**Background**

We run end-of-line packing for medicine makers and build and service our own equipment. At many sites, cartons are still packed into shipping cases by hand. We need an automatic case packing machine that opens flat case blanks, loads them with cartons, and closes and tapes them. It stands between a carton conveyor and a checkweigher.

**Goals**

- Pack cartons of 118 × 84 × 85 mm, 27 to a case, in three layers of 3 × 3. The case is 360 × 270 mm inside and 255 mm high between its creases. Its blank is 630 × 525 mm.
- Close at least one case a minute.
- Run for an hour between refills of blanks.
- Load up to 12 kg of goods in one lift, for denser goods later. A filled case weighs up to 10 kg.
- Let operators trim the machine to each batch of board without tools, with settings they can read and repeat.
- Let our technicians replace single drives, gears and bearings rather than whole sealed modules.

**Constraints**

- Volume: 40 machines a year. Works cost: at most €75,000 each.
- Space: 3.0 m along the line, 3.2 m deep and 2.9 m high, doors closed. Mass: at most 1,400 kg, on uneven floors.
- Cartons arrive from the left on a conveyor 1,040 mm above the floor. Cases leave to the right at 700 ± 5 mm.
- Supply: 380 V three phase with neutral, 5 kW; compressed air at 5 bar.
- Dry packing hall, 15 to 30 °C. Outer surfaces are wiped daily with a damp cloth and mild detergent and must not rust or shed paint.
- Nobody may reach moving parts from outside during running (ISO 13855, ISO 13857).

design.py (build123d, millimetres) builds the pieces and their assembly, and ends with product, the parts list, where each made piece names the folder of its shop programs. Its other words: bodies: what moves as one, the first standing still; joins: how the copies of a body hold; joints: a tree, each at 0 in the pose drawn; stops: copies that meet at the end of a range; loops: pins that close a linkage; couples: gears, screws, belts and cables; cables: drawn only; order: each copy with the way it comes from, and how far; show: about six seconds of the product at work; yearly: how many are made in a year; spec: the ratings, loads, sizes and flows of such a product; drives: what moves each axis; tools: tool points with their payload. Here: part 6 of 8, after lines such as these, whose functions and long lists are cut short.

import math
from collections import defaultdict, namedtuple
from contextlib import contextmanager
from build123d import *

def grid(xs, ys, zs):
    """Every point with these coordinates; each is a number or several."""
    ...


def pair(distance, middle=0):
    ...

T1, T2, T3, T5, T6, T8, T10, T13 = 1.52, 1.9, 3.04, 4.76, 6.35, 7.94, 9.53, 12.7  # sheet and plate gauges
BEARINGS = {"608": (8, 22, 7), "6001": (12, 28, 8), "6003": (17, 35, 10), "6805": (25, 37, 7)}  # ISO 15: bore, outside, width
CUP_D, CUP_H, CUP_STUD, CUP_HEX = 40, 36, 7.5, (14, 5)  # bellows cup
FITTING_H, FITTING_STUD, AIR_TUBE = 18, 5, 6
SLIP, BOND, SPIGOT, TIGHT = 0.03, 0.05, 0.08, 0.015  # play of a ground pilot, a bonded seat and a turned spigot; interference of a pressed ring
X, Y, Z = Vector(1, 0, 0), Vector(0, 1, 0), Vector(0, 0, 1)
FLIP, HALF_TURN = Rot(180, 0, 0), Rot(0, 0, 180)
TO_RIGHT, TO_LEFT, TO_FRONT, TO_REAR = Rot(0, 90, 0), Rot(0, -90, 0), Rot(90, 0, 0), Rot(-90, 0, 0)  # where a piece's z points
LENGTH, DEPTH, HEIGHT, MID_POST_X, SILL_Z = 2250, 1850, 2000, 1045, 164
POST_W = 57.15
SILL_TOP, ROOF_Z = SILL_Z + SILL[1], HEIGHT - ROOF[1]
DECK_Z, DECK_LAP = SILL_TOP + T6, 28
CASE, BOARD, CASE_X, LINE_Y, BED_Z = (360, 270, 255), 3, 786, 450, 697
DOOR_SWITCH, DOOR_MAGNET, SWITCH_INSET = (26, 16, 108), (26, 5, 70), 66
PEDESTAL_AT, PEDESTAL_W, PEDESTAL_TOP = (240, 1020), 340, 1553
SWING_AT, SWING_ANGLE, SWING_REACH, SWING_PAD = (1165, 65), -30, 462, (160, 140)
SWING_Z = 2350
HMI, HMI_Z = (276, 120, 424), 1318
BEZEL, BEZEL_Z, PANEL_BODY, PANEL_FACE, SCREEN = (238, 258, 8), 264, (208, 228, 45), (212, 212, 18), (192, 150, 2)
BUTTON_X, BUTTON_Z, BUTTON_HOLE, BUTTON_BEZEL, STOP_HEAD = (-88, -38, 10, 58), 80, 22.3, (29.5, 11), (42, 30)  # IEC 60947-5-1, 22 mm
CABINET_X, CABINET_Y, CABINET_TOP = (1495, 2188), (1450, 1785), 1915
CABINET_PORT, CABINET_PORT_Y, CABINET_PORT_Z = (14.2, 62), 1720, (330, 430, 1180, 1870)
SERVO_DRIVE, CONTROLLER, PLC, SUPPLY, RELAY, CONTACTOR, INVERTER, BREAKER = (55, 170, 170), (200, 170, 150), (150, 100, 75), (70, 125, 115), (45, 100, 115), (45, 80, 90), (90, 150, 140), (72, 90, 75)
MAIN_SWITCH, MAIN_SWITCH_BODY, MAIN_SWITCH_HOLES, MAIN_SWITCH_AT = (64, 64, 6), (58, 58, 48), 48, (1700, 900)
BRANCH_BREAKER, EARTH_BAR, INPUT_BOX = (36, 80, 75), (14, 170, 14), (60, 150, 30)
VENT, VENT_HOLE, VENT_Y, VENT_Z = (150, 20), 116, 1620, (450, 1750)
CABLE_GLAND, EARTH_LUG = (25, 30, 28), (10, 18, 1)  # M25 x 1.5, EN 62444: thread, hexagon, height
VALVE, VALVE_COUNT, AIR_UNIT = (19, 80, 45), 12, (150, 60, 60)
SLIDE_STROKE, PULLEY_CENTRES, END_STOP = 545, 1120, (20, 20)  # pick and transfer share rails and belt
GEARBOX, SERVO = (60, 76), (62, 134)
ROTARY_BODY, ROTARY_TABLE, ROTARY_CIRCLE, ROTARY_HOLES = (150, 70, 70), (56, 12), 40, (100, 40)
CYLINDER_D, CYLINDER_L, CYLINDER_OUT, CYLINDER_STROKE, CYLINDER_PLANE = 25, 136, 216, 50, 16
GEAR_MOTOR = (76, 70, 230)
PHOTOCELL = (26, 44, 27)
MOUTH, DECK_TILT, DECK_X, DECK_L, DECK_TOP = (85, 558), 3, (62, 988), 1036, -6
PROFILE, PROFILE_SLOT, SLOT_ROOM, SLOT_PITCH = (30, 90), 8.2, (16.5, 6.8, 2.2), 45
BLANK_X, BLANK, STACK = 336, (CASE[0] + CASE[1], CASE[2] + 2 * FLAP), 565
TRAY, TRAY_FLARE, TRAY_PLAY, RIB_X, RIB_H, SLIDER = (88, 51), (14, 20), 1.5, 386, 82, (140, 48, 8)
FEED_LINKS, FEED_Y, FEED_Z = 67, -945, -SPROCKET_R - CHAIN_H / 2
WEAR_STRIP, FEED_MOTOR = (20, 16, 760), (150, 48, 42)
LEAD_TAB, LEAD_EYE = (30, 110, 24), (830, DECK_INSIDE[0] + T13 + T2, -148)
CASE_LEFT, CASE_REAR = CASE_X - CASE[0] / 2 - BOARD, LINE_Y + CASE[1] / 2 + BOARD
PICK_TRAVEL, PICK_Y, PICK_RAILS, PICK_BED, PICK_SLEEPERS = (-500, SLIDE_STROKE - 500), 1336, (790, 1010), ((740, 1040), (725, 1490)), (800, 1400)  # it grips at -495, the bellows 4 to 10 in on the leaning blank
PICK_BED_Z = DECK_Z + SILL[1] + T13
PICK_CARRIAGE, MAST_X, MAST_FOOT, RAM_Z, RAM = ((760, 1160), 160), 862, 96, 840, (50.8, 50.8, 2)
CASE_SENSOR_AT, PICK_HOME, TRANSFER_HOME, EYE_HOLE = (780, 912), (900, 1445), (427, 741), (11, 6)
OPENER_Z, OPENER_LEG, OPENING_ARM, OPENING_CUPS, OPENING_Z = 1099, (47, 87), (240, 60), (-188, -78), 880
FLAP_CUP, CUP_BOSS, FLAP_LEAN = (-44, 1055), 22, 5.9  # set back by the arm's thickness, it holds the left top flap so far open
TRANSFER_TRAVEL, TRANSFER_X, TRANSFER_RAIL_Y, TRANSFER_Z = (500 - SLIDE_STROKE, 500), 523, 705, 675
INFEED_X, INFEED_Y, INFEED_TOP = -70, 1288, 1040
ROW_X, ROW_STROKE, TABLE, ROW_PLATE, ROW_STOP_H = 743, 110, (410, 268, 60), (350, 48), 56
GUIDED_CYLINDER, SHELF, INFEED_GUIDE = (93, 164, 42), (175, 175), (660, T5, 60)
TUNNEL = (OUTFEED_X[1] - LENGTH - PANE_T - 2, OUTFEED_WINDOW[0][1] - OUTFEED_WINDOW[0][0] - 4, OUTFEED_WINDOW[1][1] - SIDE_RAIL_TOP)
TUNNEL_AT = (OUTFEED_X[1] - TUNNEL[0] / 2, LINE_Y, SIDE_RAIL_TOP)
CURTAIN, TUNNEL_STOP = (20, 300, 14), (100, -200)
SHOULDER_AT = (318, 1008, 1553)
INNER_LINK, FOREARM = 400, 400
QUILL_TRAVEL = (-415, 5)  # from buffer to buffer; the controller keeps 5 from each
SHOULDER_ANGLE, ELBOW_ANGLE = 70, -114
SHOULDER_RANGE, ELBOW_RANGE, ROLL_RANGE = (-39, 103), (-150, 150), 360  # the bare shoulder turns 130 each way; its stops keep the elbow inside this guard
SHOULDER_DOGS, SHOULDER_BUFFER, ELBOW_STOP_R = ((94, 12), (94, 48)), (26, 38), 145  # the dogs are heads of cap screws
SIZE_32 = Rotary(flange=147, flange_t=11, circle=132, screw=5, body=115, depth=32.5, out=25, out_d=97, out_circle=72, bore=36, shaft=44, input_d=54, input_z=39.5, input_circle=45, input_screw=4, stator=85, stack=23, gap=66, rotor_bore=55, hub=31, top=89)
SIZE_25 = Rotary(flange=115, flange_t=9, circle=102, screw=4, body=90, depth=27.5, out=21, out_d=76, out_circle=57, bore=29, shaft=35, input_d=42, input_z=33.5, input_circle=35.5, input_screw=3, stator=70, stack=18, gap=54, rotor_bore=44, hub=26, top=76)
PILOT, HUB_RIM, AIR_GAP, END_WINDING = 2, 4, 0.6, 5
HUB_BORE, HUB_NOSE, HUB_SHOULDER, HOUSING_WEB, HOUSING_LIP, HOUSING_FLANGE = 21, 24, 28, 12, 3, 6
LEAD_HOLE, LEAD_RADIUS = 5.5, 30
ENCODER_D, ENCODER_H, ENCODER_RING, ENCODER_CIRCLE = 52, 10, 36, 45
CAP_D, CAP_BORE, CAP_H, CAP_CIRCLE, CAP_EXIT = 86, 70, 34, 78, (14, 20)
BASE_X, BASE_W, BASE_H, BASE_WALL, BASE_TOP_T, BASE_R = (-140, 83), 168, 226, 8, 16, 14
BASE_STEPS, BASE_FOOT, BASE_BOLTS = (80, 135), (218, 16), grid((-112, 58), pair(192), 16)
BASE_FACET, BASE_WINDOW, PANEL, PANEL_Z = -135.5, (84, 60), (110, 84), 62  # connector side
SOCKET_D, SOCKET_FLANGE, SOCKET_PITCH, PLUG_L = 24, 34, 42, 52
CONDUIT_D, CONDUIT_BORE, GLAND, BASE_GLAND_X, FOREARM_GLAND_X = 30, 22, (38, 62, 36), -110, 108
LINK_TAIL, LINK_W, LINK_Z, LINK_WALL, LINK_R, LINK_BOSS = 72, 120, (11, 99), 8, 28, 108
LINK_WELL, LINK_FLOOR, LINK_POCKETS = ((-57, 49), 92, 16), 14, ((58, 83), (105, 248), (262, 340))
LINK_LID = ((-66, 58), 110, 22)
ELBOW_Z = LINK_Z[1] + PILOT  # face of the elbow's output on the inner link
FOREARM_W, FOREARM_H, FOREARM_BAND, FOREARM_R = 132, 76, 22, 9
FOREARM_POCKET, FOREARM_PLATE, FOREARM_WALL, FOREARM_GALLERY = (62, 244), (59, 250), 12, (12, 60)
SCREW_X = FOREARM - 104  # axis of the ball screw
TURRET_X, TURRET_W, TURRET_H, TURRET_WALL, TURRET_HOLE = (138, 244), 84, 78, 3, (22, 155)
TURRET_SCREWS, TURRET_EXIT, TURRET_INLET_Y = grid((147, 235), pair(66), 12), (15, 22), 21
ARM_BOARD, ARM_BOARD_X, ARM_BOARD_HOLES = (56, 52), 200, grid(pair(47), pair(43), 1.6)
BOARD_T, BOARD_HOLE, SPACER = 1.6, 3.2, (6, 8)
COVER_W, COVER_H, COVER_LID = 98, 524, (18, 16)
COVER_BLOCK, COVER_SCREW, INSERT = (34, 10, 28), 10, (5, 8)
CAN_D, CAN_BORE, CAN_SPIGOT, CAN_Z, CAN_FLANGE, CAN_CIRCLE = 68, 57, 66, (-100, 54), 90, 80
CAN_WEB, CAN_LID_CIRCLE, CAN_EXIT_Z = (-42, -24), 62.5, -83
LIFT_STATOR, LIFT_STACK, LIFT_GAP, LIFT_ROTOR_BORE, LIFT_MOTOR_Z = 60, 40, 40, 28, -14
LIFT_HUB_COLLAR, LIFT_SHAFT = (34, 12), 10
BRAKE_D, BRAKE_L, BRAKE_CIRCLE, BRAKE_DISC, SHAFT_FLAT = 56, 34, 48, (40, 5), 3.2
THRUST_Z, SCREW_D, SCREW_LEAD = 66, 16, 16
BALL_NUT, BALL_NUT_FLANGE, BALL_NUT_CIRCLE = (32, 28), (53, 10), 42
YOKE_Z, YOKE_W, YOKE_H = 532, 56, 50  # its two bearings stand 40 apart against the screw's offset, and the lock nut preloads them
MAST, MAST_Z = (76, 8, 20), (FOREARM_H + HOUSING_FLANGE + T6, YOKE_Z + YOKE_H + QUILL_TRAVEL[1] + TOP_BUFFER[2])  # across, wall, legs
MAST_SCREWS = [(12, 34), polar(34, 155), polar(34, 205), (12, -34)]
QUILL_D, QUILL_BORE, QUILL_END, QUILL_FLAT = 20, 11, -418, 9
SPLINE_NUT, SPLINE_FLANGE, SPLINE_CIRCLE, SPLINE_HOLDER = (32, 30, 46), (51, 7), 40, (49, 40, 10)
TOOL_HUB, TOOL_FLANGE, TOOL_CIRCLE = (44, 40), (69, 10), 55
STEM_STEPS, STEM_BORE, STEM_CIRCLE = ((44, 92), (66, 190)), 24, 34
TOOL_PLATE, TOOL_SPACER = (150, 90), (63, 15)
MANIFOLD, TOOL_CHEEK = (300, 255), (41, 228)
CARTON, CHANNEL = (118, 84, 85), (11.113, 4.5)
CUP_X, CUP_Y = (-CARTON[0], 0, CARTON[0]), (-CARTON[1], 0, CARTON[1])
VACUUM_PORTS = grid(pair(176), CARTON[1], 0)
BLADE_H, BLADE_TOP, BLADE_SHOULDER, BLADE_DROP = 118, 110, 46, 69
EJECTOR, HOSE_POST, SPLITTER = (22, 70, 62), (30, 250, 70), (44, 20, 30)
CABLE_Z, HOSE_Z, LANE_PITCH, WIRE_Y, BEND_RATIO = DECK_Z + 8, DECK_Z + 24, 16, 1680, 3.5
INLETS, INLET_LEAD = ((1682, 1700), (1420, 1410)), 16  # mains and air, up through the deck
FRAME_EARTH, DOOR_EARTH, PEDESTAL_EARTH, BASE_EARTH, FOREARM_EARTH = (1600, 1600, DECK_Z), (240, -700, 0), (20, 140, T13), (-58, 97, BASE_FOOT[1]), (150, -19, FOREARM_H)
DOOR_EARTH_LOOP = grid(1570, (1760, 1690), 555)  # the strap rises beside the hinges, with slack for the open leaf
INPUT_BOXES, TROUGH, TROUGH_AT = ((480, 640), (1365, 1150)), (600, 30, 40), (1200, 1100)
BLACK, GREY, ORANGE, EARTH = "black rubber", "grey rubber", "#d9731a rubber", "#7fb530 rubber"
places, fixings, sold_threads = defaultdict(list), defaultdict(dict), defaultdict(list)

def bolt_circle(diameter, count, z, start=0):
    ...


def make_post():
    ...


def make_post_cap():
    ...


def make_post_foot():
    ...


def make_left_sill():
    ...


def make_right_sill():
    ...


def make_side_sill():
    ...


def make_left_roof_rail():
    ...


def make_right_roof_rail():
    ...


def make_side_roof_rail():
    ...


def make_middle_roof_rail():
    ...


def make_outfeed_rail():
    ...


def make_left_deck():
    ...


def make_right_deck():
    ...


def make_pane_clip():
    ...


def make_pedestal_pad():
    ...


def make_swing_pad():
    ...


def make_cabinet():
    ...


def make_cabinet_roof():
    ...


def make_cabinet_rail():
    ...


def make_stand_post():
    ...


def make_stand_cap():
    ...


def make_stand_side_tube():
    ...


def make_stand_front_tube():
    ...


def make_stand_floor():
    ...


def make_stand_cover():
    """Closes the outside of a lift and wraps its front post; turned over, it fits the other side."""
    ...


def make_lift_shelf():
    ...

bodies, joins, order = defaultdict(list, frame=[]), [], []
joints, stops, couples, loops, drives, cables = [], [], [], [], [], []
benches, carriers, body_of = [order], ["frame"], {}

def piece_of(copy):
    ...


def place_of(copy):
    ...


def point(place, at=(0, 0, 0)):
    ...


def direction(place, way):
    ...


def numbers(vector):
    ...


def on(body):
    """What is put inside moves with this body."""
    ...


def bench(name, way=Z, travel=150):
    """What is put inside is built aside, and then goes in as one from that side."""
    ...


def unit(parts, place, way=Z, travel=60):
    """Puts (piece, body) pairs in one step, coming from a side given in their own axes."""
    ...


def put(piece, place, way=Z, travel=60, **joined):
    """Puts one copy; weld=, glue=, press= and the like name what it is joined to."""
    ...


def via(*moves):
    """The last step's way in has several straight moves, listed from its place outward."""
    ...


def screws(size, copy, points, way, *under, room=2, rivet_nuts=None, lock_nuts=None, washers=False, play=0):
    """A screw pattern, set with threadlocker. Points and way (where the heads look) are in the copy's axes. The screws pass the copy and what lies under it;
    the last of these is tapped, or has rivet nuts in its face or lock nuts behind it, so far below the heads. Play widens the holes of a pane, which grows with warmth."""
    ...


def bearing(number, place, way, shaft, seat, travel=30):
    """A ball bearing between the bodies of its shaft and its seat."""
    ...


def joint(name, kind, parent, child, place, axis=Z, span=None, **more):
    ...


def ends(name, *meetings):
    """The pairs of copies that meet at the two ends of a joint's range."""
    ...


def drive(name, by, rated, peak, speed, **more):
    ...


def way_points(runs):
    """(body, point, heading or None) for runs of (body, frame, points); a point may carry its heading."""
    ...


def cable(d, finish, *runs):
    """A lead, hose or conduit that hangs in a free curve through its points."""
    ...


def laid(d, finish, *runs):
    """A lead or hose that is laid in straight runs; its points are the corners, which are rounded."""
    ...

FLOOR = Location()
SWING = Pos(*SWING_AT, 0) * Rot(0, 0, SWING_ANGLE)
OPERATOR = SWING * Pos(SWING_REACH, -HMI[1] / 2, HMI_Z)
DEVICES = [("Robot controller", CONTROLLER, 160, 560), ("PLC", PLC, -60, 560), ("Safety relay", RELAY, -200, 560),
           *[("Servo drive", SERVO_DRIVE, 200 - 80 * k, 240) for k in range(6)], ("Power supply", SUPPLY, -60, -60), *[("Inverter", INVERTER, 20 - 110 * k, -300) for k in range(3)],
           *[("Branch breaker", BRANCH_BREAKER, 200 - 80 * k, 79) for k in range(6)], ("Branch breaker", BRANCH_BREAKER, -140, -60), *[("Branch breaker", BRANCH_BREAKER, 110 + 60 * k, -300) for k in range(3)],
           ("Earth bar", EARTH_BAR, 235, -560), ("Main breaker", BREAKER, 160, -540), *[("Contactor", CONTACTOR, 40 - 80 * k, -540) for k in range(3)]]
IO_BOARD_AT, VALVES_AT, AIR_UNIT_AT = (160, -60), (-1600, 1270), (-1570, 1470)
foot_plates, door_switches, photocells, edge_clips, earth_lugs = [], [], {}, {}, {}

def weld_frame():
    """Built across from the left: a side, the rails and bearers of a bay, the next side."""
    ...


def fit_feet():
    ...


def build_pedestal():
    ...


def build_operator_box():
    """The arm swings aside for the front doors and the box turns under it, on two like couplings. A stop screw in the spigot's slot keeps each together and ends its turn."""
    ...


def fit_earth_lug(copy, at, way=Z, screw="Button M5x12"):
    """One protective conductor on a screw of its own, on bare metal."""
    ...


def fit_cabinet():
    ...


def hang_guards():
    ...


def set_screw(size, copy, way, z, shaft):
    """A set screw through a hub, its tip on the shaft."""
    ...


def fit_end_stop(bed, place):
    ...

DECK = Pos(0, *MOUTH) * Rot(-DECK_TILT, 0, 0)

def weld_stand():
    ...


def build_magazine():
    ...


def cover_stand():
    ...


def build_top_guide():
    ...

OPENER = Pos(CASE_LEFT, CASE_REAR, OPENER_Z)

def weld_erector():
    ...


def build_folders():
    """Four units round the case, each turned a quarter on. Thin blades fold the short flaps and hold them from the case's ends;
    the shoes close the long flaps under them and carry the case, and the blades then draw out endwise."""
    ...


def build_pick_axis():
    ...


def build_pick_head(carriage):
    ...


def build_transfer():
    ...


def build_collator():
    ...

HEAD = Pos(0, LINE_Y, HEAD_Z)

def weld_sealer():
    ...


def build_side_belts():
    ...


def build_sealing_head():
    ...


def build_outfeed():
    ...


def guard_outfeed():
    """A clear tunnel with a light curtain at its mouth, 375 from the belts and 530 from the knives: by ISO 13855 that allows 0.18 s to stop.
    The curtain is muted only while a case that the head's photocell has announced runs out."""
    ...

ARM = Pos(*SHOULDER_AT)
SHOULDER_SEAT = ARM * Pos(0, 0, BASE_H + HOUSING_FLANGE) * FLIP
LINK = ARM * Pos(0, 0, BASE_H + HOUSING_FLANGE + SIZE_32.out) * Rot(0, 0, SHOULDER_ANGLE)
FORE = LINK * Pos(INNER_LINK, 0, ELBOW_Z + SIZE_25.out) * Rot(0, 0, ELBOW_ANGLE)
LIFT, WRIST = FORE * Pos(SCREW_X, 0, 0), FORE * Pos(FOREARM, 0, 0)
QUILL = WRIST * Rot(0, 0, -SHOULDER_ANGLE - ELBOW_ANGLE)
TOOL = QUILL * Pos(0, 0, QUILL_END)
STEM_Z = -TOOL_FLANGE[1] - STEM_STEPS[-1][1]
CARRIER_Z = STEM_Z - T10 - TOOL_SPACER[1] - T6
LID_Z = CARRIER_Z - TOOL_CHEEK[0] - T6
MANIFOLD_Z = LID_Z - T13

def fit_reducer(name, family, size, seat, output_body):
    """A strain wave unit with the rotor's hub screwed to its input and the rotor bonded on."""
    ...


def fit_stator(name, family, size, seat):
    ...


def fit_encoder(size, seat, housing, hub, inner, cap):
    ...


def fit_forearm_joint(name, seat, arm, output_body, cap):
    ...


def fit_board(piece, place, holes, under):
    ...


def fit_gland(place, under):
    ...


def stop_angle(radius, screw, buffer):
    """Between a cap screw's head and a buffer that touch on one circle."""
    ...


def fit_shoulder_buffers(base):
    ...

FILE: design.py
def build_shoulder(table):
    size = SIZE_32
    base = put("Arm base", ARM)
    screws("Cap M12x40", base, BASE_BOLTS, Z, table)
    with bench("shoulder drive"):
        housing, stator, inner = fit_stator("shoulder", "Shoulder", size, SHOULDER_SEAT)
        with bench("shoulder gear"):
            case, output, generator, hub, rotor = fit_reducer("shoulder", "Shoulder", size, SHOULDER_SEAT, "inner link")
        fit_encoder(size, SHOULDER_SEAT, housing, hub, inner, "Encoder cap")
    screws("Cap M5x30", case, bolt_circle(size.circle, 12, -size.flange_t, 15), -Z, housing, base)
    side = ARM * Pos(BASE_FACET, 0, PANEL_Z) * TO_LEFT
    panel = put("Connector panel", side)
    screws("Button M4x10", panel, grid(pair(PANEL[1] - 12), pair(PANEL[0] - 12), T3), Z, base)
    for y in pair(SOCKET_PITCH):
        screws("Button M3x8", put("Arm socket", side * Pos(0, y, T3)), grid(pair(25), pair(25), 3), Z, panel)
        put("Arm plug", side * Pos(0, y, T3 + 5), travel=20)
    fit_gland(ARM * Pos(BASE_GLAND_X, 0, BASE_H), base)
    fit_shoulder_buffers(base)
    for held, at in ((base, BASE_EARTH), (table, PEDESTAL_EARTH)):
        fit_earth_lug(held, at)
    joint("shoulder", "hinge", "frame", "inner link", LINK, Z, [end - SHOULDER_ANGLE for end in SHOULDER_RANGE])
    joint("shoulder rotor", "hinge", "frame", "shoulder rotor", SHOULDER_SEAT, -Z)
    couples.append({"follows": "shoulder rotor", "drive": "shoulder", "ratio": -80, "between": [generator, output], "unit": True})
    drive("shoulder", (stator, rotor), 118, 304, 300)
    return output


def build_quill_drive(arm):
    width, top = BEARINGS["6001"][2], FOREARM_H + HOUSING_FLANGE
    with bench("ball screw", Z, 200):
        housing = put("Thrust housing", LIFT)
        for k in range(2):
            bearing("6001", LIFT * Pos(0, 0, THRUST_Z + k * width), Z, "ball screw", None)
        with bench("screw mast"):
            retainer = put("Thrust retainer", LIFT * Pos(0, 0, top))
            buffer = put("Lower buffer", LIFT * Pos(0, 0, MAST_Z[0]), glue=retainer)
            screws("Sunk M4x16", retainer, [(*at, 0) for at in MAST_SCREWS], -Z, put("Screw mast", place_of(buffer)))
        spindle, nut = unit([("Ball screw", "ball screw"), ("Ball nut", "yoke", Pos(0, 0, YOKE_Z))], LIFT, Z, 700)
        with on("ball screw"):
            put("Lock nut M12", LIFT * Pos(0, 0, THRUST_Z) * FLIP, travel=180)
            hub = put("Quill rotor hub", LIFT * Pos(0, 0, LIFT_MOTOR_Z), -Z, 150)
            for way in (X, Y):
                set_screw("M5x8", hub, way, LIFT_STACK + LIFT_HUB_COLLAR[1] / 2, LIFT_SHAFT - SLIP)
            rotor = put("Quill rotor", LIFT * Pos(0, 0, LIFT_MOTOR_Z), -Z, 150, glue=hub)
    screws("Cap M4x20", retainer, bolt_circle(CAN_CIRCLE, 4, T6, 45), Z, housing, arm)
    with bench("quill motor", -Z, 170):
        can = put("Quill motor can", LIFT)
        inner, outer = bearing("608", LIFT * Pos(0, 0, CAN_WEB[1] - BEARINGS["608"][2]), Z, "ball screw", None, 100)
        stator = put("Quill stator", LIFT * Pos(0, 0, LIFT_MOTOR_Z), Z, 90, glue=can)
    joins.extend([[outer, can, "press"], [inner, spindle, "press"]])
    screws("Cap M4x16", can, bolt_circle(CAN_CIRCLE, 4, -HOUSING_FLANGE, 45), -Z, arm)
    brake, _ = unit([("Brake body", None), ("Brake disc", "ball screw")], LIFT * Pos(0, 0, CAN_WEB[0]) * FLIP, Z, 70)
    screws("Cap M3x40", brake, bolt_circle(BRAKE_CIRCLE, 3, BRAKE_L), Z, can)
    with bench("quill encoder", -Z):
        lid = put("Can lid", LIFT * Pos(0, 0, CAN_Z[0]))
        ring, reader = unit([("Quill encoder ring", "ball screw"), ("Encoder reader", None)], place_of(lid))
        screws("Cap M3x16", reader, bolt_circle(ENCODER_CIRCLE, 2, ENCODER_H, 90), Z, lid)
    joins.append([ring, spindle, "glue"])
    screws("Cap M3x16", lid, bolt_circle(CAN_LID_CIRCLE, 3, -T6), -Z, can)
    put("Lead bush", LIFT * Pos(-CAN_D / 2, 0, CAN_EXIT_Z) * TO_LEFT, travel=30, press=can)
    return spindle, nut, buffer, (stator, rotor)


def build_quill(output, spindle, nut):
    width, face = BEARINGS["6003"][2], -SIZE_25.out
    with on("spline nut"):
        holder = put("Spline holder", QUILL * Pos(0, 0, face), -Z)
        screws("Cap M4x16", holder, bolt_circle(SIZE_25.out_circle, 12, -SPLINE_HOLDER[2]), -Z, output)
    with on("yoke"):
        with bench("yoke"):
            yoke = put("Quill yoke", WRIST * Pos(0, 0, YOKE_Z))
            rings = [bearing("6003", place_of(yoke) * Pos(0, 0, z), way, "quill", None) for z, way in ((0, -Z), (YOKE_H - width, Z))]
        for angle in (30, 150, 210, 330):
            screws("Cap M4x20", nut, [(*polar(BALL_NUT_CIRCLE / 2, angle), -BALL_NUT_FLANGE[1])], -Z, yoke)
            via(Z * -25, direction(LIFT, polar(180, math.copysign(15, 180 - angle))))
    quill, guide = unit([("Quill", "quill"), ("Spline nut", "spline nut", Pos(0, 0, face - SPLINE_HOLDER[1]))], QUILL, -Z, 640)
    joins.extend([ring, seat, "press"] for both in rings for ring, seat in zip(both, (quill, yoke)))
    screws("Cap M4x16", guide, bolt_circle(SPLINE_CIRCLE, 4, -SPLINE_FLANGE[1], 45), -Z, holder)
    with on("quill"):
        put("Lock nut M17", QUILL * Pos(0, 0, YOKE_Z + YOKE_H))
    with bench("mast head"):
        head = put("Mast head", LIFT * Pos(0, 0, MAST_Z[1]))
        buffer = put("Upper buffer", place_of(head), -Z, glue=head)
    screws("Sunk M4x16", head, [(*at, T8) for at in MAST_SCREWS], Z, "Screw mast-1")
    joins.append([bearing("608", place_of(head), Z, "ball screw", None)[0], spindle, "press"])  # its outer ring floats
    return quill, guide, yoke, buffer


def cover_forearm(arm):
    roof, seam, dogs = FORE * Pos(0, 0, FOREARM_H), (FOREARM + SCREW_X) / 2, []
    belly = put("Forearm belly plate", FORE * Pos(0, 0, -T1), -Z)
    screws("Button M3x8", belly, grid((FOREARM_PLATE[0] + 12, FOREARM_PLATE[1] - 12), pair(FOREARM_W - 9), 0), -Z, arm)
    put("Lead bush", place_of(belly) * Pos(ARM_BOARD_X, 0, 0) * FLIP, press=belly)
    for end, side in zip(ELBOW_RANGE, (1, -1)):
        at = polar(ELBOW_STOP_R, 180 - end + side * stop_angle(ELBOW_STOP_R, 6, END_STOP))
        dogs += screws("Cap M6x16", belly, [(*at, 0)], -Z, arm)
    fit_earth_lug(arm, FOREARM_EARTH)
    fit_gland(roof * Pos(FOREARM_GLAND_X, 0, 0), arm)
    fit_board("Arm board", roof * Pos(ARM_BOARD_X, 0, 0), ARM_BOARD_HOLES, arm)
    screws("Cap M4x20", put("Harness turret", roof), TURRET_SCREWS, Z, arm)
    cleats = [put("Cover block", roof * Pos(seam, 0, 0) * turn * Pos(0, COVER_W / 2 - T1 - COVER_BLOCK[1] / 2, 0)) for turn in (FLOOR, HALF_TURN)]
    for cleat in cleats:
        screws("Cap M4x35", cleat, [(0, 0, COVER_BLOCK[2])], Z, arm)
    x = seam - FOREARM + COVER_SCREW
    with bench("quill cover", Z, 560):
        lid = put("Quill cover lid", roof * Pos(seam, 0, COVER_H))
        for turn in (TO_FRONT, TO_REAR):
            for at in grid(pair(2 * COVER_SCREW), 0, COVER_W / 2 - T1 - 0.05):
                put("Lid insert", place_of(lid) * Pos(0, 0, -COVER_LID[1] / 2) * turn * Pos(*at), press=lid)  # melted in with a hot tip
        halves = put("Quill cover front", roof * Pos(FOREARM, 0, 0), X, 110), put("Quill cover rear", roof * Pos(SCREW_X, 0, 0) * HALF_TURN, X, 110)
        put("Lead bush", place_of(halves[1]) * Pos(COVER_W / 2, 0, TURRET_EXIT[1]) * TO_RIGHT, press=halves[1])
        for half in halves:
            for side in (1, -1):
                screws("Button M4x10", half, [(x, side * COVER_W / 2, COVER_H - COVER_LID[1] / 2)], Y * side, lid)
    for half, sides in zip(halves, ((1, -1), (-1, 1))):
        for side, cleat in zip(sides, cleats):
            screws("Button M4x10", half, [(x, side * COVER_W / 2, COVER_BLOCK[2] / 2)], Y * side, cleat)
    return dogs


def build_tool():
    with on("quill"), bench("tool", -Z, 50):
        manifold = put("Manifold", TOOL * Pos(0, 0, MANIFOLD_Z))
        unit([("Suction cup", None, Pos(*at)) for at in grid(CUP_X, CUP_Y, MANIFOLD_Z)], TOOL, -Z)
        put("Manifold seal", place_of(manifold))
        lid = put("Manifold lid", TOOL * Pos(0, 0, LID_Z))
        unit([("Air fitting", None, Pos(*at)) for at in VACUUM_PORTS], TOOL * Pos(0, 0, LID_Z + T6))
        cheeks = [put("Tool cheek", TOOL * Pos(0, y, LID_Z + T6)) for y in pair(TOOL_CHEEK[1])]
        with bench("tool stem"):
            carrier = put("Tool carrier", TOOL * Pos(0, 0, CARRIER_Z))
            stack = put("Tool spacer", TOOL * Pos(0, 0, CARRIER_Z + T6)), put("Tool plate", TOOL * Pos(0, 0, STEM_Z - T10)), put("Tool stem", TOOL * Pos(0, 0, STEM_Z))
            screws("Cap M5x40", carrier, bolt_circle(STEM_CIRCLE, 4, 0, 45), -Z, *stack)
            hub = put("Tool hub", TOOL)
            screws("Cap M5x20", hub, bolt_circle(TOOL_CIRCLE, 4, 0, 45), Z, stack[2])
            for x, _, _ in VACUUM_PORTS:
                screws("Cap M4x16", put("Ejector", TOOL * Pos(x, 0, CARRIER_Z + T6)), grid(0, pair(EJECTOR[1] - 12), 6), Z, carrier)
            post = put("Hose post", TOOL * Pos(TOOL_PLATE[0] / 2 - 2, -28, STEM_Z))
            screws("Cap M5x12", post, grid((-38, -18), 0, T5), Z, stack[1])
            splitter = put("Air splitter", place_of(post) * Pos(HOSE_POST[2] - SPLITTER[0] / 2, 0, HOSE_POST[1] + T5))
            screws("Cap M4x20", splitter, grid(pair(SPLITTER[0] - 12), 0, SPLITTER[2] / 2), Z, post)
        for y, cheek in zip(pair(TOOL_CHEEK[1]), cheeks):
            screws("Cap M5x65", carrier, grid((-135, 0, 135), y, T6), Z, cheek, lid, manifold)
        for turn in (FLOOR, HALF_TURN):
            blade = put("Guide blade", TOOL * turn * Pos(0, -MANIFOLD[1] / 2, MANIFOLD_Z + T13 / 2 - BLADE_DROP) * TO_FRONT)
            screws("Button M4x10", blade, grid(pair(140), BLADE_DROP, T1), Z, manifold)
    screws("Set M8x12", hub, grid(QUILL_FLAT + 12, 0, (13, 29)), X)
    return manifold


def build_arm(table):
    shoulder = build_shoulder(table)
    joint("elbow", "hinge", "inner link", "forearm", FORE, Z, [end - ELBOW_ANGLE for end in ELBOW_RANGE])
    with bench("arm links", Z, 100):
        with on("forearm"):
            arm = put("Forearm", FORE)
            elbow, elbow_generator, elbow_motor = fit_forearm_joint("elbow", FORE * HALF_TURN, arm, "inner link", "Encoder cap")
            roll, roll_generator, roll_motor = fit_forearm_joint("roll", WRIST, arm, "spline nut", "Roll encoder cap")
            spindle, nut, lower, quill_motor = build_quill_drive(arm)
            quill, guide, yoke, upper = build_quill(roll, spindle, nut)
            elbow_dogs = cover_forearm(arm)
        with on("inner link"):
            link = put("Inner link", LINK, -Z)
            screws("Cap M4x20", link, [(INNER_LINK + x, y, z) for x, y, z in bolt_circle(SIZE_25.out_circle, 12, ELBOW_Z - LINK_FLOOR)], -Z, elbow)
            belly = put("Link belly plate", LINK * Pos(0, 0, LINK_Z[0] - T1), -Z)
            screws("Button M3x8", belly, grid((60, 250, 346), pair(LINK_W - 10), 0), -Z, link)
            shoulder_dogs = screws("Cap M12x25", belly, [(*at, 0) for at in SHOULDER_DOGS], -Z, link)
            buffer = fit_end_stop(link, LINK * Pos(INNER_LINK - ELBOW_STOP_R, 0, LINK_Z[1]))
    with on("inner link"):
        screws("Cap M5x20", link, bolt_circle(SIZE_32.out_circle, 12, LINK_FLOOR), Z, shoulder)
        screws("Button M3x8", put("Link lid", LINK * Pos(0, 0, LINK_Z[1])), grid((-38, 30), pair(LINK_LID[1] - 8), T3), Z, link)
    joint("quill", "slide", "forearm", "yoke", LIFT * Pos(0, 0, YOKE_Z), Z, QUILL_TRAVEL)
    joint("ball screw", "hinge", "forearm", "ball screw", LIFT * Pos(0, 0, THRUST_Z))
    joint("roll", "hinge", "forearm", "spline nut", WRIST, Z, pair(2 * ROLL_RANGE))  # the bare arm's range; this tool's hose allows half a turn each way
    joint("spline", "slide", "spline nut", "quill", WRIST, Z, QUILL_TRAVEL)
    loops.append({"between": ["quill", "yoke"], "at": numbers(point(WRIST, (0, 0, YOKE_Z + YOKE_H - BEARINGS["6003"][2]))), "axis": [0, 0, 1]})
    ends("shoulder", *zip(shoulder_dogs, ("Shoulder buffer-1", "Shoulder buffer-2")))
    ends("elbow", *((dog, buffer) for dog in elbow_dogs))
    ends("quill", (nut, lower), (yoke, upper))
    couples.extend([{"follows": "elbow rotor", "drive": "elbow", "ratio": 50, "between": [elbow_generator, elbow], "unit": True},
                    {"follows": "roll rotor", "drive": "roll", "ratio": -30, "between": [roll_generator, roll], "unit": True},
                    {"follows": "ball screw", "drive": "quill", "ratio": -360 / SCREW_LEAD, "between": [spindle, nut], "unit": True}])
    drive("elbow", elbow_motor, 39, 98, 420)
    drive("quill", quill_motor, 440, 1200, 1000, brake=True)
    drive("roll", roll_motor, 26, 50, 1120)
    return build_tool()


# ---- Cables and hoses
def fixed(*points):
    return "frame", FLOOR, *points


def upon(copy, *points):
    """Points in a copy's own axes."""
    return body_of[copy], place_of(copy), *points


def terminal(device, shift=0):
    """A spot on the front of a device in the cabinet."""
    return point(place_of(device), (shift, shift, next((size[2] for name, size, *_ in DEVICES if name == piece_of(device)), BOARD_T)))


def into_cabinet(port, slot, device, shift=0, lane=None):
    """Through one of a grommet's seven places to a device; from the deck at x = lane, if that is given."""
    y, z, _ = Vector(CABINET_PORT_Y, CABINET_PORT_Z[port]) + polar(LANE_PITCH * (slot != 3), (200, 140, 260, 0, 80, 320, 20)[slot])
    end, lane_y, wall = terminal(device, shift), CABINET_PORT_Y + LANE_PITCH * (slot - 3), CABINET_X[0]
    floor = [] if lane is None else [(lane, lane_y, CABLE_Z), (wall - 100 - 20 * port, lane_y, CABLE_Z), (wall - 60 - 20 * port, y, z)]
    return fixed(*(floor or [(wall - 70, y, z)]), (end.X, y, z), (end.X, y, end.Z), tuple(end))


def from_valve(k, port, z):
    """Down from a port of a valve."""
    x, y, top = point(place_of("Valve bank-1"), (VALVE[0] * (VALVE_COUNT / 2 - 0.5 - k), -VALVE[1] / 2, 9 + 7 * port))
    return fixed((x, y, top), (x, y, z))


def bundle(ports, mouth):
    """Tubes from ports of valves into the mouth of the sleeve that takes them on."""
    for k, port in ports:
        laid(AIR_TUBE, BLACK, from_valve(k, port, VALVES_AT[1] - 75), fixed((*mouth[:2], mouth[2] + 40), mouth))
    return mouth


def to_input(box, socket, *runs):
    """A sensor's lead, which drops from its last point and runs over the deck to a socket of an input box."""
    (x, y, _), at, level = way_points(runs)[-1][1], (28 * (socket % 2) - 14, 30 * (socket // 2) - 45), INPUT_BOX[2] + 30 + 5 * socket
    laid(4, GREY, *runs, fixed((x, y, DECK_Z + level)), upon(f"Input box-{box}", (*at, level), (*at, INPUT_BOX[2])))


def from_photocell(watches, length):
    return upon(photocells[watches], (0, PHOTOCELL[1] / 2, 12), (0, PHOTOCELL[1] / 2 + length, 12))


def from_lug(piece, rise):
    return upon(earth_lugs[piece], (EARTH_LUG[1], 0, 3), (EARTH_LUG[1] + 14, 0, 3), (EARTH_LUG[1] + 14, 0, rise))


def across_cabinet(d, finish, a, b, y):
    """From one terminal to another, in a plane in front of the devices."""
    laid(d, finish, fixed(*dict.fromkeys(tuple(round(v, 3) for v in at) for at in (a, (a.X, y, a.Z), (b.X, y, a.Z), (b.X, y, b.Z), b))))


def joint_leads(body, seat, size):
    """From a joint's stator and from its encoder, out through the cap."""
    z, mouth = size.top + CAP_EXIT[1], -CAP_D / 2 - 12
    return ((body, seat, (-size.gap / 2 - 1, 0, size.input_z + HUB_RIM + size.stack + END_WINDING), (-LEAD_RADIUS, 0, size.top - HOUSING_WEB, Z), (-LEAD_RADIUS, 0, z - 1), (mouth, 0, z - 1)),
            (body, seat, (4 - ENCODER_D / 2, 0, size.top + ENCODER_H), (4 - ENCODER_D / 2, 0, z + 3), (mouth, 0, z + 3)))

def wire_arm():
    power, signal = grid(BASE_FACET - T3 + 14, pair(SOCKET_PITCH), PANEL_Z)
    gland, roof, exit_z = GLAND[2] / 2, FOREARM_H + SPACER[1] + BOARD_T, FOREARM_H + TURRET_EXIT[1]
    for d, lead, socket, side in zip((4, 3), joint_leads("frame", SHOULDER_SEAT, SIZE_32), (power, signal), (-1, 1)):
        laid(d, GREY, lead, ("frame", ARM, (-75, *socket[1:]), socket))
        laid(8, GREY, ("frame", ARM, socket, (-95, *socket[1:]), (BASE_GLAND_X, 4.5 * side, 150), (BASE_GLAND_X, 4.5 * side, BASE_H + gland)))
    cable(CONDUIT_D, BLACK, ("frame", ARM, (BASE_GLAND_X, 0, BASE_H + gland, Z), (BASE_GLAND_X, 0, 400, Z), (-76, 40, 620)), ("inner link", LINK, (165, 0, 535)),
          ("forearm", FORE, (114, -24, 280), (FOREARM_GLAND_X, 0, 140, -Z), (FOREARM_GLAND_X, 0, FOREARM_H + gland, -Z)))

    def forearm(*points):
        return "forearm", FORE, *points

    def to_gland(y, z):
        return forearm((TURRET_HOLE[1] - 3, y, z), (TURRET_HOLE[1] - 3, y, 40), (FOREARM_GLAND_X, y, 40), (FOREARM_GLAND_X, y, FOREARM_H + gland))

    motor, encoder = joint_leads("forearm", FORE * HALF_TURN, SIZE_25)
    laid(4, ORANGE, motor, forearm((90, TURRET_INLET_Y, exit_z - 2), (TURRET_HOLE[1] + 4, TURRET_INLET_Y, exit_z - 2), (TURRET_HOLE[1] + 12, TURRET_INLET_Y, exit_z + 26)), to_gland(7.5, exit_z + 26))
    laid(3, GREY, encoder, forearm((90, TURRET_INLET_Y, exit_z + 2), (ARM_BOARD_X - 8, TURRET_INLET_Y, exit_z + 2), (ARM_BOARD_X - 8, TURRET_INLET_Y, roof)))
    motor, encoder = joint_leads("forearm", WRIST, SIZE_25)
    laid(4, ORANGE, motor, forearm((SCREW_X + 12, -24, exit_z - 2), (SCREW_X - 14, -23, exit_z - 2), (SCREW_X - 25, -3, exit_z - 2), (ARM_BOARD_X + 30, -3, exit_z - 2), (ARM_BOARD_X + 10, -7.5, exit_z + 26)), to_gland(-7.5, exit_z + 26))
    laid(3, GREY, encoder, forearm((SCREW_X + 12, 24, exit_z + 2), (SCREW_X - 14, 23, exit_z + 2), (SCREW_X - 25, 2, exit_z + 3), (ARM_BOARD_X + 23, 2, exit_z + 3), (ARM_BOARD_X + 23, 8, roof)))
    hole = SCREW_X + 5 - LEAD_RADIUS
    laid(4, ORANGE, forearm((hole, 0, LIFT_MOTOR_Z + LIFT_STACK + END_WINDING), (hole, 0, exit_z), (ARM_BOARD_X + 30, 3, exit_z - 2), (ARM_BOARD_X + 10, 3, exit_z + 32)), to_gland(3, exit_z + 32))
    laid(4, GREY, forearm((ARM_BOARD_X - 23, -2, roof), (ARM_BOARD_X - 23, -2, exit_z + 14)), to_gland(-2, exit_z + 14))
    for y, z, plug in ((-2, CAN_WEB[0] - BRAKE_L, (22.5, -9)), (2, CAN_Z[0] + ENCODER_H, (8, 22))):  # brake and quill encoder
        x, shaft = ARM_BOARD_X + plug[0], TURRET_HOLE[1] + 5
        laid(3, GREY, forearm((SCREW_X - 19, y, z), (SCREW_X - 27, y, CAN_EXIT_Z), (ARM_BOARD_X + 40, y, CAN_EXIT_Z), (ARM_BOARD_X, y, -14), (ARM_BOARD_X, y, 25), (shaft, y, 25), (shaft, y, exit_z + 20), (x, plug[1], exit_z + 20), (x, plug[1], roof)))
    behind = PEDESTAL_AT[1] + PEDESTAL_W / 2 + 26
    for k, (d, finish, x, device) in enumerate(((14, GREY, 85, "Servo drive-1"), (12, GREY, 105, "Robot controller-1"))):
        _, y, z = point(place_of(f"Arm plug-{k + 1}"))
        laid(d, finish, upon(f"Arm plug-{k + 1}", (0, 0, PLUG_L / 2)), fixed((x, y, z), (x, behind, z), (x, behind, CABLE_Z)), into_cabinet(0, 4 - k, device, lane=x))
    for k in range(3):  # behind the first drive, the power cable's cores part for the other three
        across_cabinet(6, ORANGE, terminal("Servo drive-1"), terminal(f"Servo drive-{k + 2}"), WIRE_Y + 8 * (k + 1))
    for k in range(4):  # the controller hands each encoder on to its drive
        across_cabinet(5, BLACK, terminal("Robot controller-1", 14 + 8 * k), terminal(f"Servo drive-{k + 1}", 14), WIRE_Y + 32 + 6 * k)
    laid(4, EARTH, from_lug("Arm base", 24), upon(earth_lugs["Pedestal top"], *from_lug("Pedestal top", 40)[:1:-1]))
    laid(3, EARTH, upon(earth_lugs["Forearm"], (EARTH_LUG[1] - 3, 0, 5), (EARTH_LUG[1] - 3, 0, 30)), to_gland(-5, FOREARM_H + 30))
    drop, level = from_valve(9, 0.5, HOSE_Z), PEDESTAL_TOP + 22
    riser = (160, 912, PEDESTAL_TOP + 90)
    laid(16, BLACK, drop, fixed((riser[0], *drop[-1][1:]), (riser[0], behind, HOSE_Z), (riser[0], behind, level), (*riser[:2], level), riser))
    to_input(2, 5, fixed((*drop[2][:2], drop[2][2] - 140), (1365, drop[2][1], drop[2][2] - 140), (1365, 1580, drop[2][2] - 140)))  # the tool's vacuum switches, out of the same sleeve
    cable(16, BLACK, fixed((*riser, Z), (172, 935, 1800), (205, 990, 2060), (243, 1025, 2190)), ("inner link", LINK, (160, -24, 545)),
          forearm((165, -82, 250), (240, -84, 10), (215, -60, -98), (200, 50, -50), (290, 125, -60)),
          ("quill", TOOL, (125, 140, 215), (175, 50, 210), (130, -25, 165)), upon("Air splitter-2", (0, 0, SPLITTER[2], -Z)))
    for k, (x, y, _) in enumerate(VACUUM_PORTS):
        ejector, top = f"Ejector-{k + 2}", CARRIER_Z + T6 + EJECTOR[2]
        cable(AIR_TUBE, BLACK, upon("Air splitter-2", (12 * k - 6, -SPLITTER[1] / 2, 8, -Y)), ("quill", TOOL, (80 + 60 * k, -72, 20), (0.9 * x + 30, -55, -90)), upon(ejector, (0, -12, EJECTOR[2], -Z)))
        cable(4, BLACK, upon("Air splitter-2", (12 * k - 6, SPLITTER[1] / 2, 8, Y)), ("quill", TOOL, (70 + 70 * k, 60, 10), (0.9 * x + 20, 55, -110)), upon(ejector, (0, 0, EJECTOR[2], -Z)))
        cable(AIR_TUBE, BLACK, upon(ejector, (0, 12, EJECTOR[2], Z)), ("quill", TOOL, (x, y / 2 + 6, top + 70), (x, y, top - 20, -Z)), upon(f"Air fitting-{k + 8}", (0, 0, FITTING_H, -Z)))


def wire_stations():
    for k, z in enumerate((24, 92)):  # power and encoder
        plug, finish, shift = [(0, SERVO[0] / 2 + out, GEARBOX[1] + z) for out in (12, 45)], (ORANGE, BLACK)[k], 14 * k
        x, y, top = point(place_of("Servo motor-1"), plug[1])
        laid(8, finish, upon("Servo motor-1", *plug), fixed((x, y + 70, top), (x, y + 70, CABLE_Z)), into_cabinet(0, 2 - k, "Servo drive-5", shift, x))
        (_, y, top), x = point(place_of("Servo motor-2"), plug[1]), 50 - shift
        laid(8, finish, upon("Servo motor-2", *plug), fixed((x, y, top), (x, y, CABLE_Z)), into_cabinet(0, 5 + k, "Servo drive-6", shift, x))
    for k in range(3):
        box = [(-GEAR_MOTOR[0] / 2 - out, 0, -GEAR_MOTOR[1] - 50) for out in (24, 70 + 14 * k)]
        (x, y, _), lane = point(place_of(f"Gear motor-{k + 1}"), box[1]), 1312 - 14 * k
        down, turn = (y, 1360 - 14 * k) if k else (1600, 1600)
        laid(9, BLACK, upon(f"Gear motor-{k + 1}", *box), fixed(*dict.fromkeys([(x, down, CABLE_Z), (x, turn, CABLE_Z), (lane, turn, CABLE_Z)])), into_cabinet(1, k, f"Inverter-{k + 1}", 14, lane))
    under = DECK_TOP - PROFILE[1] - 6
    for k, (x, lane) in enumerate(((980, 1284), (960, 1273))):
        start = (x, FEED_Y + 10, under)
        if k == 0:
            cable(6, BLACK, upon(photocells["stock"], (0, PHOTOCELL[1] / 2, 12, Y)), ("deck", DECK, (725, -975, under - 12), (*LEAD_EYE, X - 3 * Y)), ("deck", FLOOR, (910, -920, 340), (969, -905, 293), (1001, -910, 388), (984, -900, 480)), ("deck", DECK, (*start, Y)))
        head = ("deck", DECK, start) if k == 0 else upon("Feed motor-1", (FEED_MOTOR[0], 0, FEED_MOTOR[2] / 2), *grid(FEED_MOTOR[0] + 30, (0, under - FEED_Z), FEED_MOTOR[2] / 2))
        laid(6, BLACK, head, ("deck", DECK, (x, -600, under), (x, 30, under)), fixed((x, 150, CABLE_Z), (x, 290 + 14 * k, CABLE_Z), (lane, 290 + 14 * k, CABLE_Z)), into_cabinet(1, 3 + k, ("PLC-1", "Contactor-3")[k], 14 * k, lane))
    x, y, z = point(place_of(photocells["first carton"]), (0, PHOTOCELL[1] / 2, 12))
    laid(5, BLACK, fixed((x, y, z), (x, y, z + 22), (x + 80, y, z + 22), (x + 80, 1545, z + 22), (x + 80, 1545, CABLE_Z)), into_cabinet(1, 5, "PLC-1", 28, x + 80))
    foot = (1400, 860, CABLE_Z)
    cable(5, BLACK, upon(photocells["case end"], (0, PHOTOCELL[1] / 2, 12, Y)), ("sealing head", HEAD, (foot[0], 250, -88)), fixed((foot[0], 735, 600, -Z), (foot[0], 640, 380, -Z), (*foot, Y)))
    laid(5, BLACK, fixed(foot, (foot[0], 1300, CABLE_Z), (1262, 1300, CABLE_Z)), into_cabinet(1, 6, "PLC-1", 14, 1262))


def wire_sensors():
    to_input(1, 7, from_photocell("pick home", 45), fixed((530, PICK_HOME[1] + PHOTOCELL[1] / 2 + 45, PICK_BED_Z + 30)))
    to_input(1, 6, from_photocell("transfer home", 14), fixed((TRANSFER_HOME[0] - PHOTOCELL[1] / 2 - 14, 822, TRANSFER_Z + 12)))
    to_input(2, 4, from_photocell("last carton", 115), fixed((1372, INFEED_Y + PHOTOCELL[1] / 2 + 115, INFEED_TOP + 110)))
    to_input(2, 3, upon("Row cylinder-1", (20, 80, GUIDED_CYLINDER[2]), (20, 80, 110), (1380 - ROW_X, 80, 110)))
    x, y, z = point(place_of(photocells["first blank"]), (0, PHOTOCELL[1] / 2, 12))
    tie = (996, 100, 1000)  # the lead hangs slack above it, for the top guide's travel
    cable(4, GREY, ("top guide", FLOOR, (x, y, z, Z), (x + 25, y, z + 16, X), (x + 85, y - 35, z + 25, X - Y)), fixed((985, 85, 1270), (tie[0], 75, 1140), (*tie, -Z)))
    to_input(2, 1, fixed(tie, (*tie[:2], CABLE_Z), (tie[0], 270, CABLE_Z), (1385, 270, CABLE_Z), (1385, 1030, CABLE_Z)))
    bus = (0, INPUT_BOX[1] / 2, 14)
    laid(6, BLACK, upon("Input box-1", bus), fixed(*grid((INPUT_BOXES[0][0], INPUT_BOXES[1][0]), 1640, DECK_Z + 14)), upon("Input box-2", bus))
    laid(6, BLACK, upon("Input box-2", (20, *bus[1:])), fixed(*grid(INPUT_BOXES[1][0] + 20, 1650, (DECK_Z + 14, CABINET_PORT_Z[2]))), into_cabinet(2, 0, "PLC-1", -28))
    roof, out = TUNNEL_AT[2] + TUNNEL[2], TUNNEL_AT[1] + TUNNEL[1] / 2 - 20
    sender, receiver = (point(place_of(f"Light curtain-{k}"), (0, CURTAIN[1] / 2, -CURTAIN[2] / 2)) for k in (1, 2))
    laid(5, BLACK, fixed(tuple(sender), (sender.X, sender.Y + 20, roof - 4), (receiver.X, receiver.Y - 20, roof - 4), tuple(receiver)))
    x, y, z = point(place_of("Stop body-2"), (0, 0, -48))
    laid(5, BLACK, fixed((x, y, z), (x, y, z - 16), (x, y + 40, z - 16), (x, y + 40, roof - 14), (x, out, roof - 14), (x - 60, out, roof - 14)))
    laid(9, BLACK, fixed((receiver.X - CURTAIN[0] / 2, receiver.Y, roof - 18), (x - 20, out, roof - 14), (2180, out, roof - 14), (2180, 800, roof - 14), (2180, 800, CABLE_Z), (2180, 1375, CABLE_Z), (1248, 1375, CABLE_Z)),
         into_cabinet(0, 0, "Safety relay-1", 7, 1248))


def wire_controls():
    eaves = ROOF_Z + 15
    for k, (d, start, device) in enumerate(((8, upon("Touch panel-1", (0, 0, -PANEL_BODY[2]), (0, 0, -PANEL_BODY[2] - 35)), "PLC-1"), (6, upon("Stop body-1", (0, 0, -48), (0, 0, -90)), "Safety relay-1"))):
        y, x = 8 * k - 4, SWING_AT[0] + 8 * k - 4
        laid(d, BLACK, start, ("swing arm", SWING, (SWING_REACH, y, HMI_Z + HMI[2] - 30), (SWING_REACH, y, SWING_Z), (0, y, SWING_Z), (0, y, SWING_Z - 150)),
             fixed((x, SWING_AT[1] + 3, HEIGHT + 30), (x, SWING_AT[1] + 3, eaves), (x, CABINET_PORT_Y, eaves)), into_cabinet(3, 3 + k, device, -14))
    for k, x in enumerate(BUTTON_X[:3]):
        laid(4, GREY, upon(f"Button body-{k + 1}", (0, 0, -48), (0, 0, -66)), ("operator box", OPERATOR, (x, 66, BEZEL_Z - 80), (x, PANEL_BODY[2], BEZEL_Z - 80)))
    loop = [door_switches[k] for k in (1, 0, 2, 3, 4, 5)]
    for one, other in zip(loop, loop[1:] + [None]):  # the guard switches, in series
        out = upon(one, (-6, DOOR_SWITCH[1], -9), (-6, 60, -9))
        if other is None:
            laid(6, BLACK, upon(one, (-6, DOOR_SWITCH[1], -9), (-6, 90, -9)), fixed((CABINET_X[0] - 110, CABINET_PORT_Y + 14, ROOF_Z - 9)), into_cabinet(3, 6, "Safety relay-1", 14))
        else:
            across = grid(MID_POST_X + POST_W + 5, (84, DEPTH - 84), ROOF_Z - 9) if one == door_switches[0] else []
            laid(6, BLACK, out, fixed(*across), upon(other, (6, 60, -9), (6, DOOR_SWITCH[1], -9)))
    laid(10, BLACK, upon("Valve bank-1", (-100, -20, VALVE[2]), (-100, -20, 85)), into_cabinet(2, 3, "Interface board-1", 20))
    laid(5, BLACK, upon("Air unit-1", (-60, 0, AIR_UNIT[2]), (-60, 0, 105), (-160, -200, 105)), into_cabinet(2, 6, "Safety relay-1", -4))
    across_cabinet(5, GREY, terminal("Interface board-1", -20), terminal("Safety relay-1", -20), WIRE_Y + 66)  # dump valve and quill brake each pass a contact of the relay
    across_cabinet(5, GREY, terminal("Safety relay-1", 19), terminal("Robot controller-1", -20), WIRE_Y + 72)
    (x, y), back = INLETS[0], -T2 - MAIN_SWITCH_BODY[2]
    laid(INLET_LEAD, BLACK, fixed((x, DEPTH, 8), (x, y, 8)), upon("Main switch-1", (0, -14, x - CABINET_X[1]), (0, -14, back)))
    laid(12, BLACK, upon("Main switch-1", (18, 14, back), (18, 14, back - 70), (18, -320, back - 70)), upon("Main breaker-1", (10, 20, 234), (10, 20, BREAKER[2])))
    amplifiers, inverters = [f"Servo drive-{k + 1}" for k in range(6)], [f"Inverter-{k + 1}" for k in range(3)]
    ways = [(0, 10 * k - 65, EARTH_BAR[2]) for k in range(14)]  # each protective conductor has a terminal of its own
    for runs, way in zip(([fixed((x, y, DECK_Z + 60), (x, y - 40, DECK_Z + 110))], [from_lug("Right deck", 110)], [from_lug("Cabinet leaf", 30), fixed(*DOOR_EARTH_LOOP)]), ways):
        laid(5, EARTH, *runs, upon("Earth bar-1", (*way[:2], 110), way))
    for device, way in zip((*inverters, "Power supply-1", *amplifiers, "Robot controller-1"), ways[3:]):
        across_cabinet(4, EARTH, terminal(device, 21), point(place_of("Earth bar-1"), way), WIRE_Y + 60)
    x, y = INLETS[1]
    laid(INLET_LEAD, BLACK, fixed((x, DEPTH, 6), (x, y, 6), (x, y, DECK_Z + 100)), upon("Air unit-1", (AIR_UNIT[0] / 2 + 60, 0, 30), (AIR_UNIT[0] / 2, 0, 30)))
    laid(12, BLACK, upon("Air unit-1", (-AIR_UNIT[0] / 2, 0, 30), (-AIR_UNIT[0] / 2 - 50, 0, 30)), upon("Valve bank-1", (-95, VALVE[1] / 2, 12)))
    breakers = [f"Branch breaker-{k}" for k in (8, 9, 10, 1, 2, 3, 4, 5, 6)]
    chains = (["Main breaker-1", "Contactor-1", "Contactor-2", *breakers], ["Main breaker-1", "Branch breaker-7", "Power supply-1", "Safety relay-1", "PLC-1", "Robot controller-1", *amplifiers],
              ["Power supply-1", "Interface board-1", "PLC-1", *inverters], ["Safety relay-1", "Contactor-2", "Contactor-1"], ["Safety relay-1", "Contactor-3", "PLC-1"])
    for k, chain in enumerate(chains):
        for one, other in zip(chain, chain[1:]):
            across_cabinet(5, GREY, terminal(one, 7 * k - 17), terminal(other, 7 * k - 17), WIRE_Y - 5 * k)
    for breaker, device in zip(breakers, inverters + amplifiers):
        across_cabinet(5, GREY, terminal(breaker, 8), terminal(device, -21), WIRE_Y)
    laid(4, GREY, upon("Filter fan-1", (0, VENT_HOLE / 2 - 2, -50), (0, VENT_HOLE / 2 - 2, -75), (70, VENT_HOLE / 2 - 2, -75), (70, 560, -75)), upon("Power supply-1", (-28, -28, 205), (-28, -28, SUPPLY[2])))


def pipe_stations():
    rotary_ports = [[(-ROTARY_BODY[0] / 2 - out, y, -ROTARY_TABLE[1] - ROTARY_BODY[2] / 2) for out in (0, 40)] for y in pair(30)]
    for port in range(2):
        z = HOSE_Z + 7 * port
        for k, (number, lane) in enumerate(((2, None), (3, CASE_X), (4, None), (1, CASE_X + 50))):
            folder, drop = f"Rotary cylinder-{number}", from_valve(8 - k, port, z)
            x, y, _ = point(place_of(folder), rotary_ports[port][0])
            turns = [(560 + 15 * k, drop[-1][1], z), (560 + 15 * k, 620 + 15 * k, z), (lane or x, 620 + 15 * k, z), (lane or x, y, z), (x, y, z)]
            laid(AIR_TUBE, BLACK, drop, fixed(*dict.fromkeys(turns)), upon(folder, rotary_ports[port][0]))
            if port:  # the reed switches' lead follows the tubes
                to_input(1, k, upon(folder, (-ROTARY_BODY[0] / 2, 26, rotary_ports[port][0][2])), fixed(*[(*at[:2], z + 6) for at in list(dict.fromkeys(turns))[:0:-1]]))
        y = pair(GUIDED_CYLINDER[1] - 30, GUIDED_CYLINDER[1] / 2)[port]
        laid(AIR_TUBE, BLACK, from_valve(3, port, INFEED_TOP + 130), upon("Row cylinder-1", (0, y, 120), (0, y, GUIDED_CYLINDER[2])))
    side, fork = MAST_X + RAM[0] / 2 + 9, CASE_REAR + 220
    x, y, _ = sleeve = bundle(((4, 0), (4, 1), (10, 0)), (1440, 1560, 1000))
    loop = fixed(sleeve, (x, y, HOSE_Z), (TROUGH_AT[0], y, HOSE_Z), (TROUGH_AT[0], 1420, CABLE_Z + 1), (TROUGH_AT[0], 1080, CABLE_Z + 1))  # it rolls in the trough as the carriage runs
    laid(14, BLACK, loop, ("pick", FLOOR, (TROUGH_AT[0], 1080, 480), (TROUGH_AT[0], PICK_Y, 480), (side, PICK_Y, 480), (side, PICK_Y, RAM_Z + 36), (side, fork, RAM_Z + 36)))
    branch = "pick", FLOOR, (side, fork, RAM_Z + 36), (side, fork - 40, RAM_Z + 36)
    for x in (19, CYLINDER_L - 21):
        laid(AIR_TUBE, BLACK, branch, upon("Air cylinder-1", (x / 2, -50, -130), (x, -50, 48), (x, 0, 48), (x, 0, 22)))
    laid(AIR_TUBE, BLACK, branch, upon("Ejector-1", (30, -38, EJECTOR[2] + 55), (0, -12, EJECTOR[2] + 35), (0, -12, EJECTOR[2])))
    laid(AIR_TUBE, BLACK, upon("Ejector-1", (0, 12, EJECTOR[2]), (0, 12, EJECTOR[2] + 25)), upon("Air splitter-1", (0, 0, EJECTOR[2] + 25), (0, 0, SPLITTER[2])))
    for k in range(7):
        x, up = (0, 8, -8, -15)[k // 2], 2 * (k % 2 or k == 6) - 1
        round_edge = [("pick", OPENER, (-100, 100, (OPENING_Z if k < 6 else FLAP_CUP[1]) - OPENER_Z + 10 * up))] * (k > 3)
        laid(AIR_TUBE, BLACK, upon("Air splitter-1", (x, -up * SPLITTER[1] / 2, 8), (x, -up * 32, 8), (x, -up * 40, 60)), *round_edge, upon(f"Air fitting-{k + 1}", (0, 0, 60), (0, 0, FITTING_H)))
    laid(4, GREY, branch, upon("Air cylinder-1", (30, -58, -130), (CYLINDER_L / 2, -58, 40), (CYLINDER_L / 2, 0, 40), (CYLINDER_L / 2, 0, 11)))
    laid(4, GREY, branch, upon("Ejector-1", (35, -38, EJECTOR[2] + 40), (35, 0, 40), (EJECTOR[0] / 2, 0, 40)))
    laid(4, GREY, branch, upon(photocells["case"], (0, 60, 12), (0, PHOTOCELL[1] / 2, 12)))
    to_input(2, 7, fixed(sleeve, (*sleeve[:2], sleeve[2] + 30), (1388, sleeve[1], sleeve[2] + 30)))
    crown = (1462, 740, 1270)
    sleeve = bundle([(k, port) for k in range(3) for port in range(2)], (crown[0], 1515, 1080))
    laid(24, BLACK, fixed(sleeve, (*sleeve[:2], 800), (*crown[:2], 800), crown))
    to_input(2, 6, fixed(sleeve, (*sleeve[:2], sleeve[2] + 30), (1350, sleeve[1], sleeve[2] + 30)))
    for k, (bow, heading) in enumerate(((((1550, 440, 1225), (1560, 300, 1130), (1470, 238, 1052), (1385, 240, 1095)), -X), (((1370, 720, 1245), (1290, 660, 1150)), -Z), (((1560, 500, 1245), (1635, 375, 1185)), -Z))):
        cable(16, BLACK, fixed((*crown, Z)), ("sealing head", FLOOR, ((crown[0] + bow[0][0]) / 2 - 20 * (k != 1), 730 if k == 1 else 660, 1315), *bow[:-1], (*bow[-1], heading)))
        for x in (19, CYLINDER_L - 21):
            cable(AIR_TUBE, BLACK, ("sealing head", FLOOR, (*bow[-1], heading)), upon(f"Air cylinder-{k + 2}", (x, 0, 45), (x, 0, 22, -Z)))
        cable(4, GREY, ("sealing head", FLOOR, (*bow[-1], heading)), upon(f"Air cylinder-{k + 2}", (CYLINDER_L / 2, 0, 40), (CYLINDER_L / 2, 0, 11, -Z)))


LAYER_DROP = round(point(TOOL).Z + MANIFOLD_Z - CUP_H - INFEED_TOP - CARTON[2], 1)
SET_DOWN = LAYER_DROP + INFEED_TOP - BED_Z - BOARD  # the quill's way for a case's first layer
DETOUR_X = 885  # the loaded tool passes to the right of the case opener
ENTRY = (8, 35)  # the layer goes in so far to the left, where the flap is held open, and so deep; moving back to the middle, it spreads the right flap


def load_cases():
    """What the machine works on: blanks in the magazine and a case on the folders."""
    stack, case = DECK * Pos(BLANK_X, 0, 0), Pos(CASE_X, LINE_Y, BED_Z)
    unit([("Blank stack", "blanks")], stack, Z, 400)
    joint("blanks", "slide", "deck", "blanks", stack, Z, (0, TRAY[1] + TRAY_FLARE[1] + 5), loose=True)  # they stand on the left tray and the feed chains; the last 19 are the reserve at which the machine stops for more
    unit([("Open case", "case")], case, -Y, 80)
    joint("case", "slide", "transfer", "case", case, Z, (0, 10), loose=True)  # it stands on the folders' shoes, and the paddle pushes it


def load_cartons():
    """A layer waits on the table; it leaves upward, on the tool's cups."""
    layer = Pos(point(TOOL).X, point(TOOL).Y, INFEED_TOP)
    unit([("Carton layer", "cartons")], layer)
    via(Z * (ROW_STOP_H + 6), X * 400)
    joint("cartons", "slide", "quill", "cartons", layer, Z, (0, LAYER_DROP), loose=True)  # they lie on the table until the cups' vacuum carries them


weld_frame()
weld_stand()
weld_erector()
weld_sealer()
fit_feet()
fit_cabinet()
pick_carriage = build_pick_axis()
build_folders()
build_transfer()
build_pick_head(pick_carriage)
build_collator()
pedestal_top = build_pedestal()
build_side_belts()
build_sealing_head()
build_outfeed()
build_magazine()
cover_stand()
load_cases()
build_top_guide()
manifold = build_arm(pedestal_top)
load_cartons()
hang_guards()
build_operator_box()
guard_outfeed()
wire_arm()
wire_stations()
wire_sensors()
wire_controls()
pipe_stations()


def reach(x, y):
    """Joint values that bring the tool over a point, square to the frame."""
    dx, dy = x - SHOULDER_AT[0], y - SHOULDER_AT[1]
    half = math.degrees(math.acos(math.hypot(dx, dy) / (INNER_LINK + FOREARM)))
    shoulder, elbow = math.degrees(math.atan2(dy, dx)) + half - SHOULDER_ANGLE, -2 * half - ELBOW_ANGLE
    return {"shoulder": round(shoulder, 2), "elbow": round(elbow, 2), "roll": round(-shoulder - elbow, 2)}


def copies(name, piece):
    return [place * piece for place in places[name]]


if __name__ == "__main__":
    assembly = Compound(children=[
        *copies("Post", make_post()),  # Post
        *copies("Side sill", make_side_sill()),  # Side sill
        *copies("Side roof rail", make_side_roof_rail()),  # Side roof rail
        *copies("Post cap", make_post_cap()),  # Post cap
        *copies("Post foot", make_post_foot()),  # Post foot
        *copies("Left sill", make_left_sill()),  # Left sill
        *copies("Left roof rail", make_left_roof_rail()),  # Left roof rail
        *copies("Middle roof rail", make_middle_roof_rail()),  # Middle roof rail
        *copies("Right sill", make_right_sill()),  # Right sill
        *copies("Right roof rail", make_right_roof_rail()),  # Right roof rail
        *copies("Outfeed rail", make_outfeed_rail()),  # Outfeed rail
        *copies("Left deck", make_left_deck()),  # Left deck
        *copies("Right deck", make_right_deck()),  # Right deck
        *copies("Pedestal pad", make_pedestal_pad()),  # Pedestal pad
        *copies("Swing pad", make_swing_pad()),  # Swing pad
        *copies("Pane clip", make_pane_clip()),  # Pane clip
        *copies("Cabinet", make_cabinet()),  # Cabinet
        *copies("Cabinet rail", make_cabinet_rail()),  # Cabinet rail
        *copies("Cabinet roof", make_cabinet_roof()),  # Cabinet roof
        *copies("Stand post", make_stand_post()),  # Stand post
        *copies("Stand side tube", make_stand_side_tube()),  # Stand side tube
        *copies("Lift shelf", make_lift_shelf()),  # Lift shelf
        *copies("Stand cap", make_stand_cap()),  # Stand cap
        *copies("Stand front tube", make_stand_front_tube()),  # Stand front tube
        *copies("Stand floor", make_stand_floor()),  # Stand floor
        *copies("Stand cover", make_stand_cover()),  # Stand cover
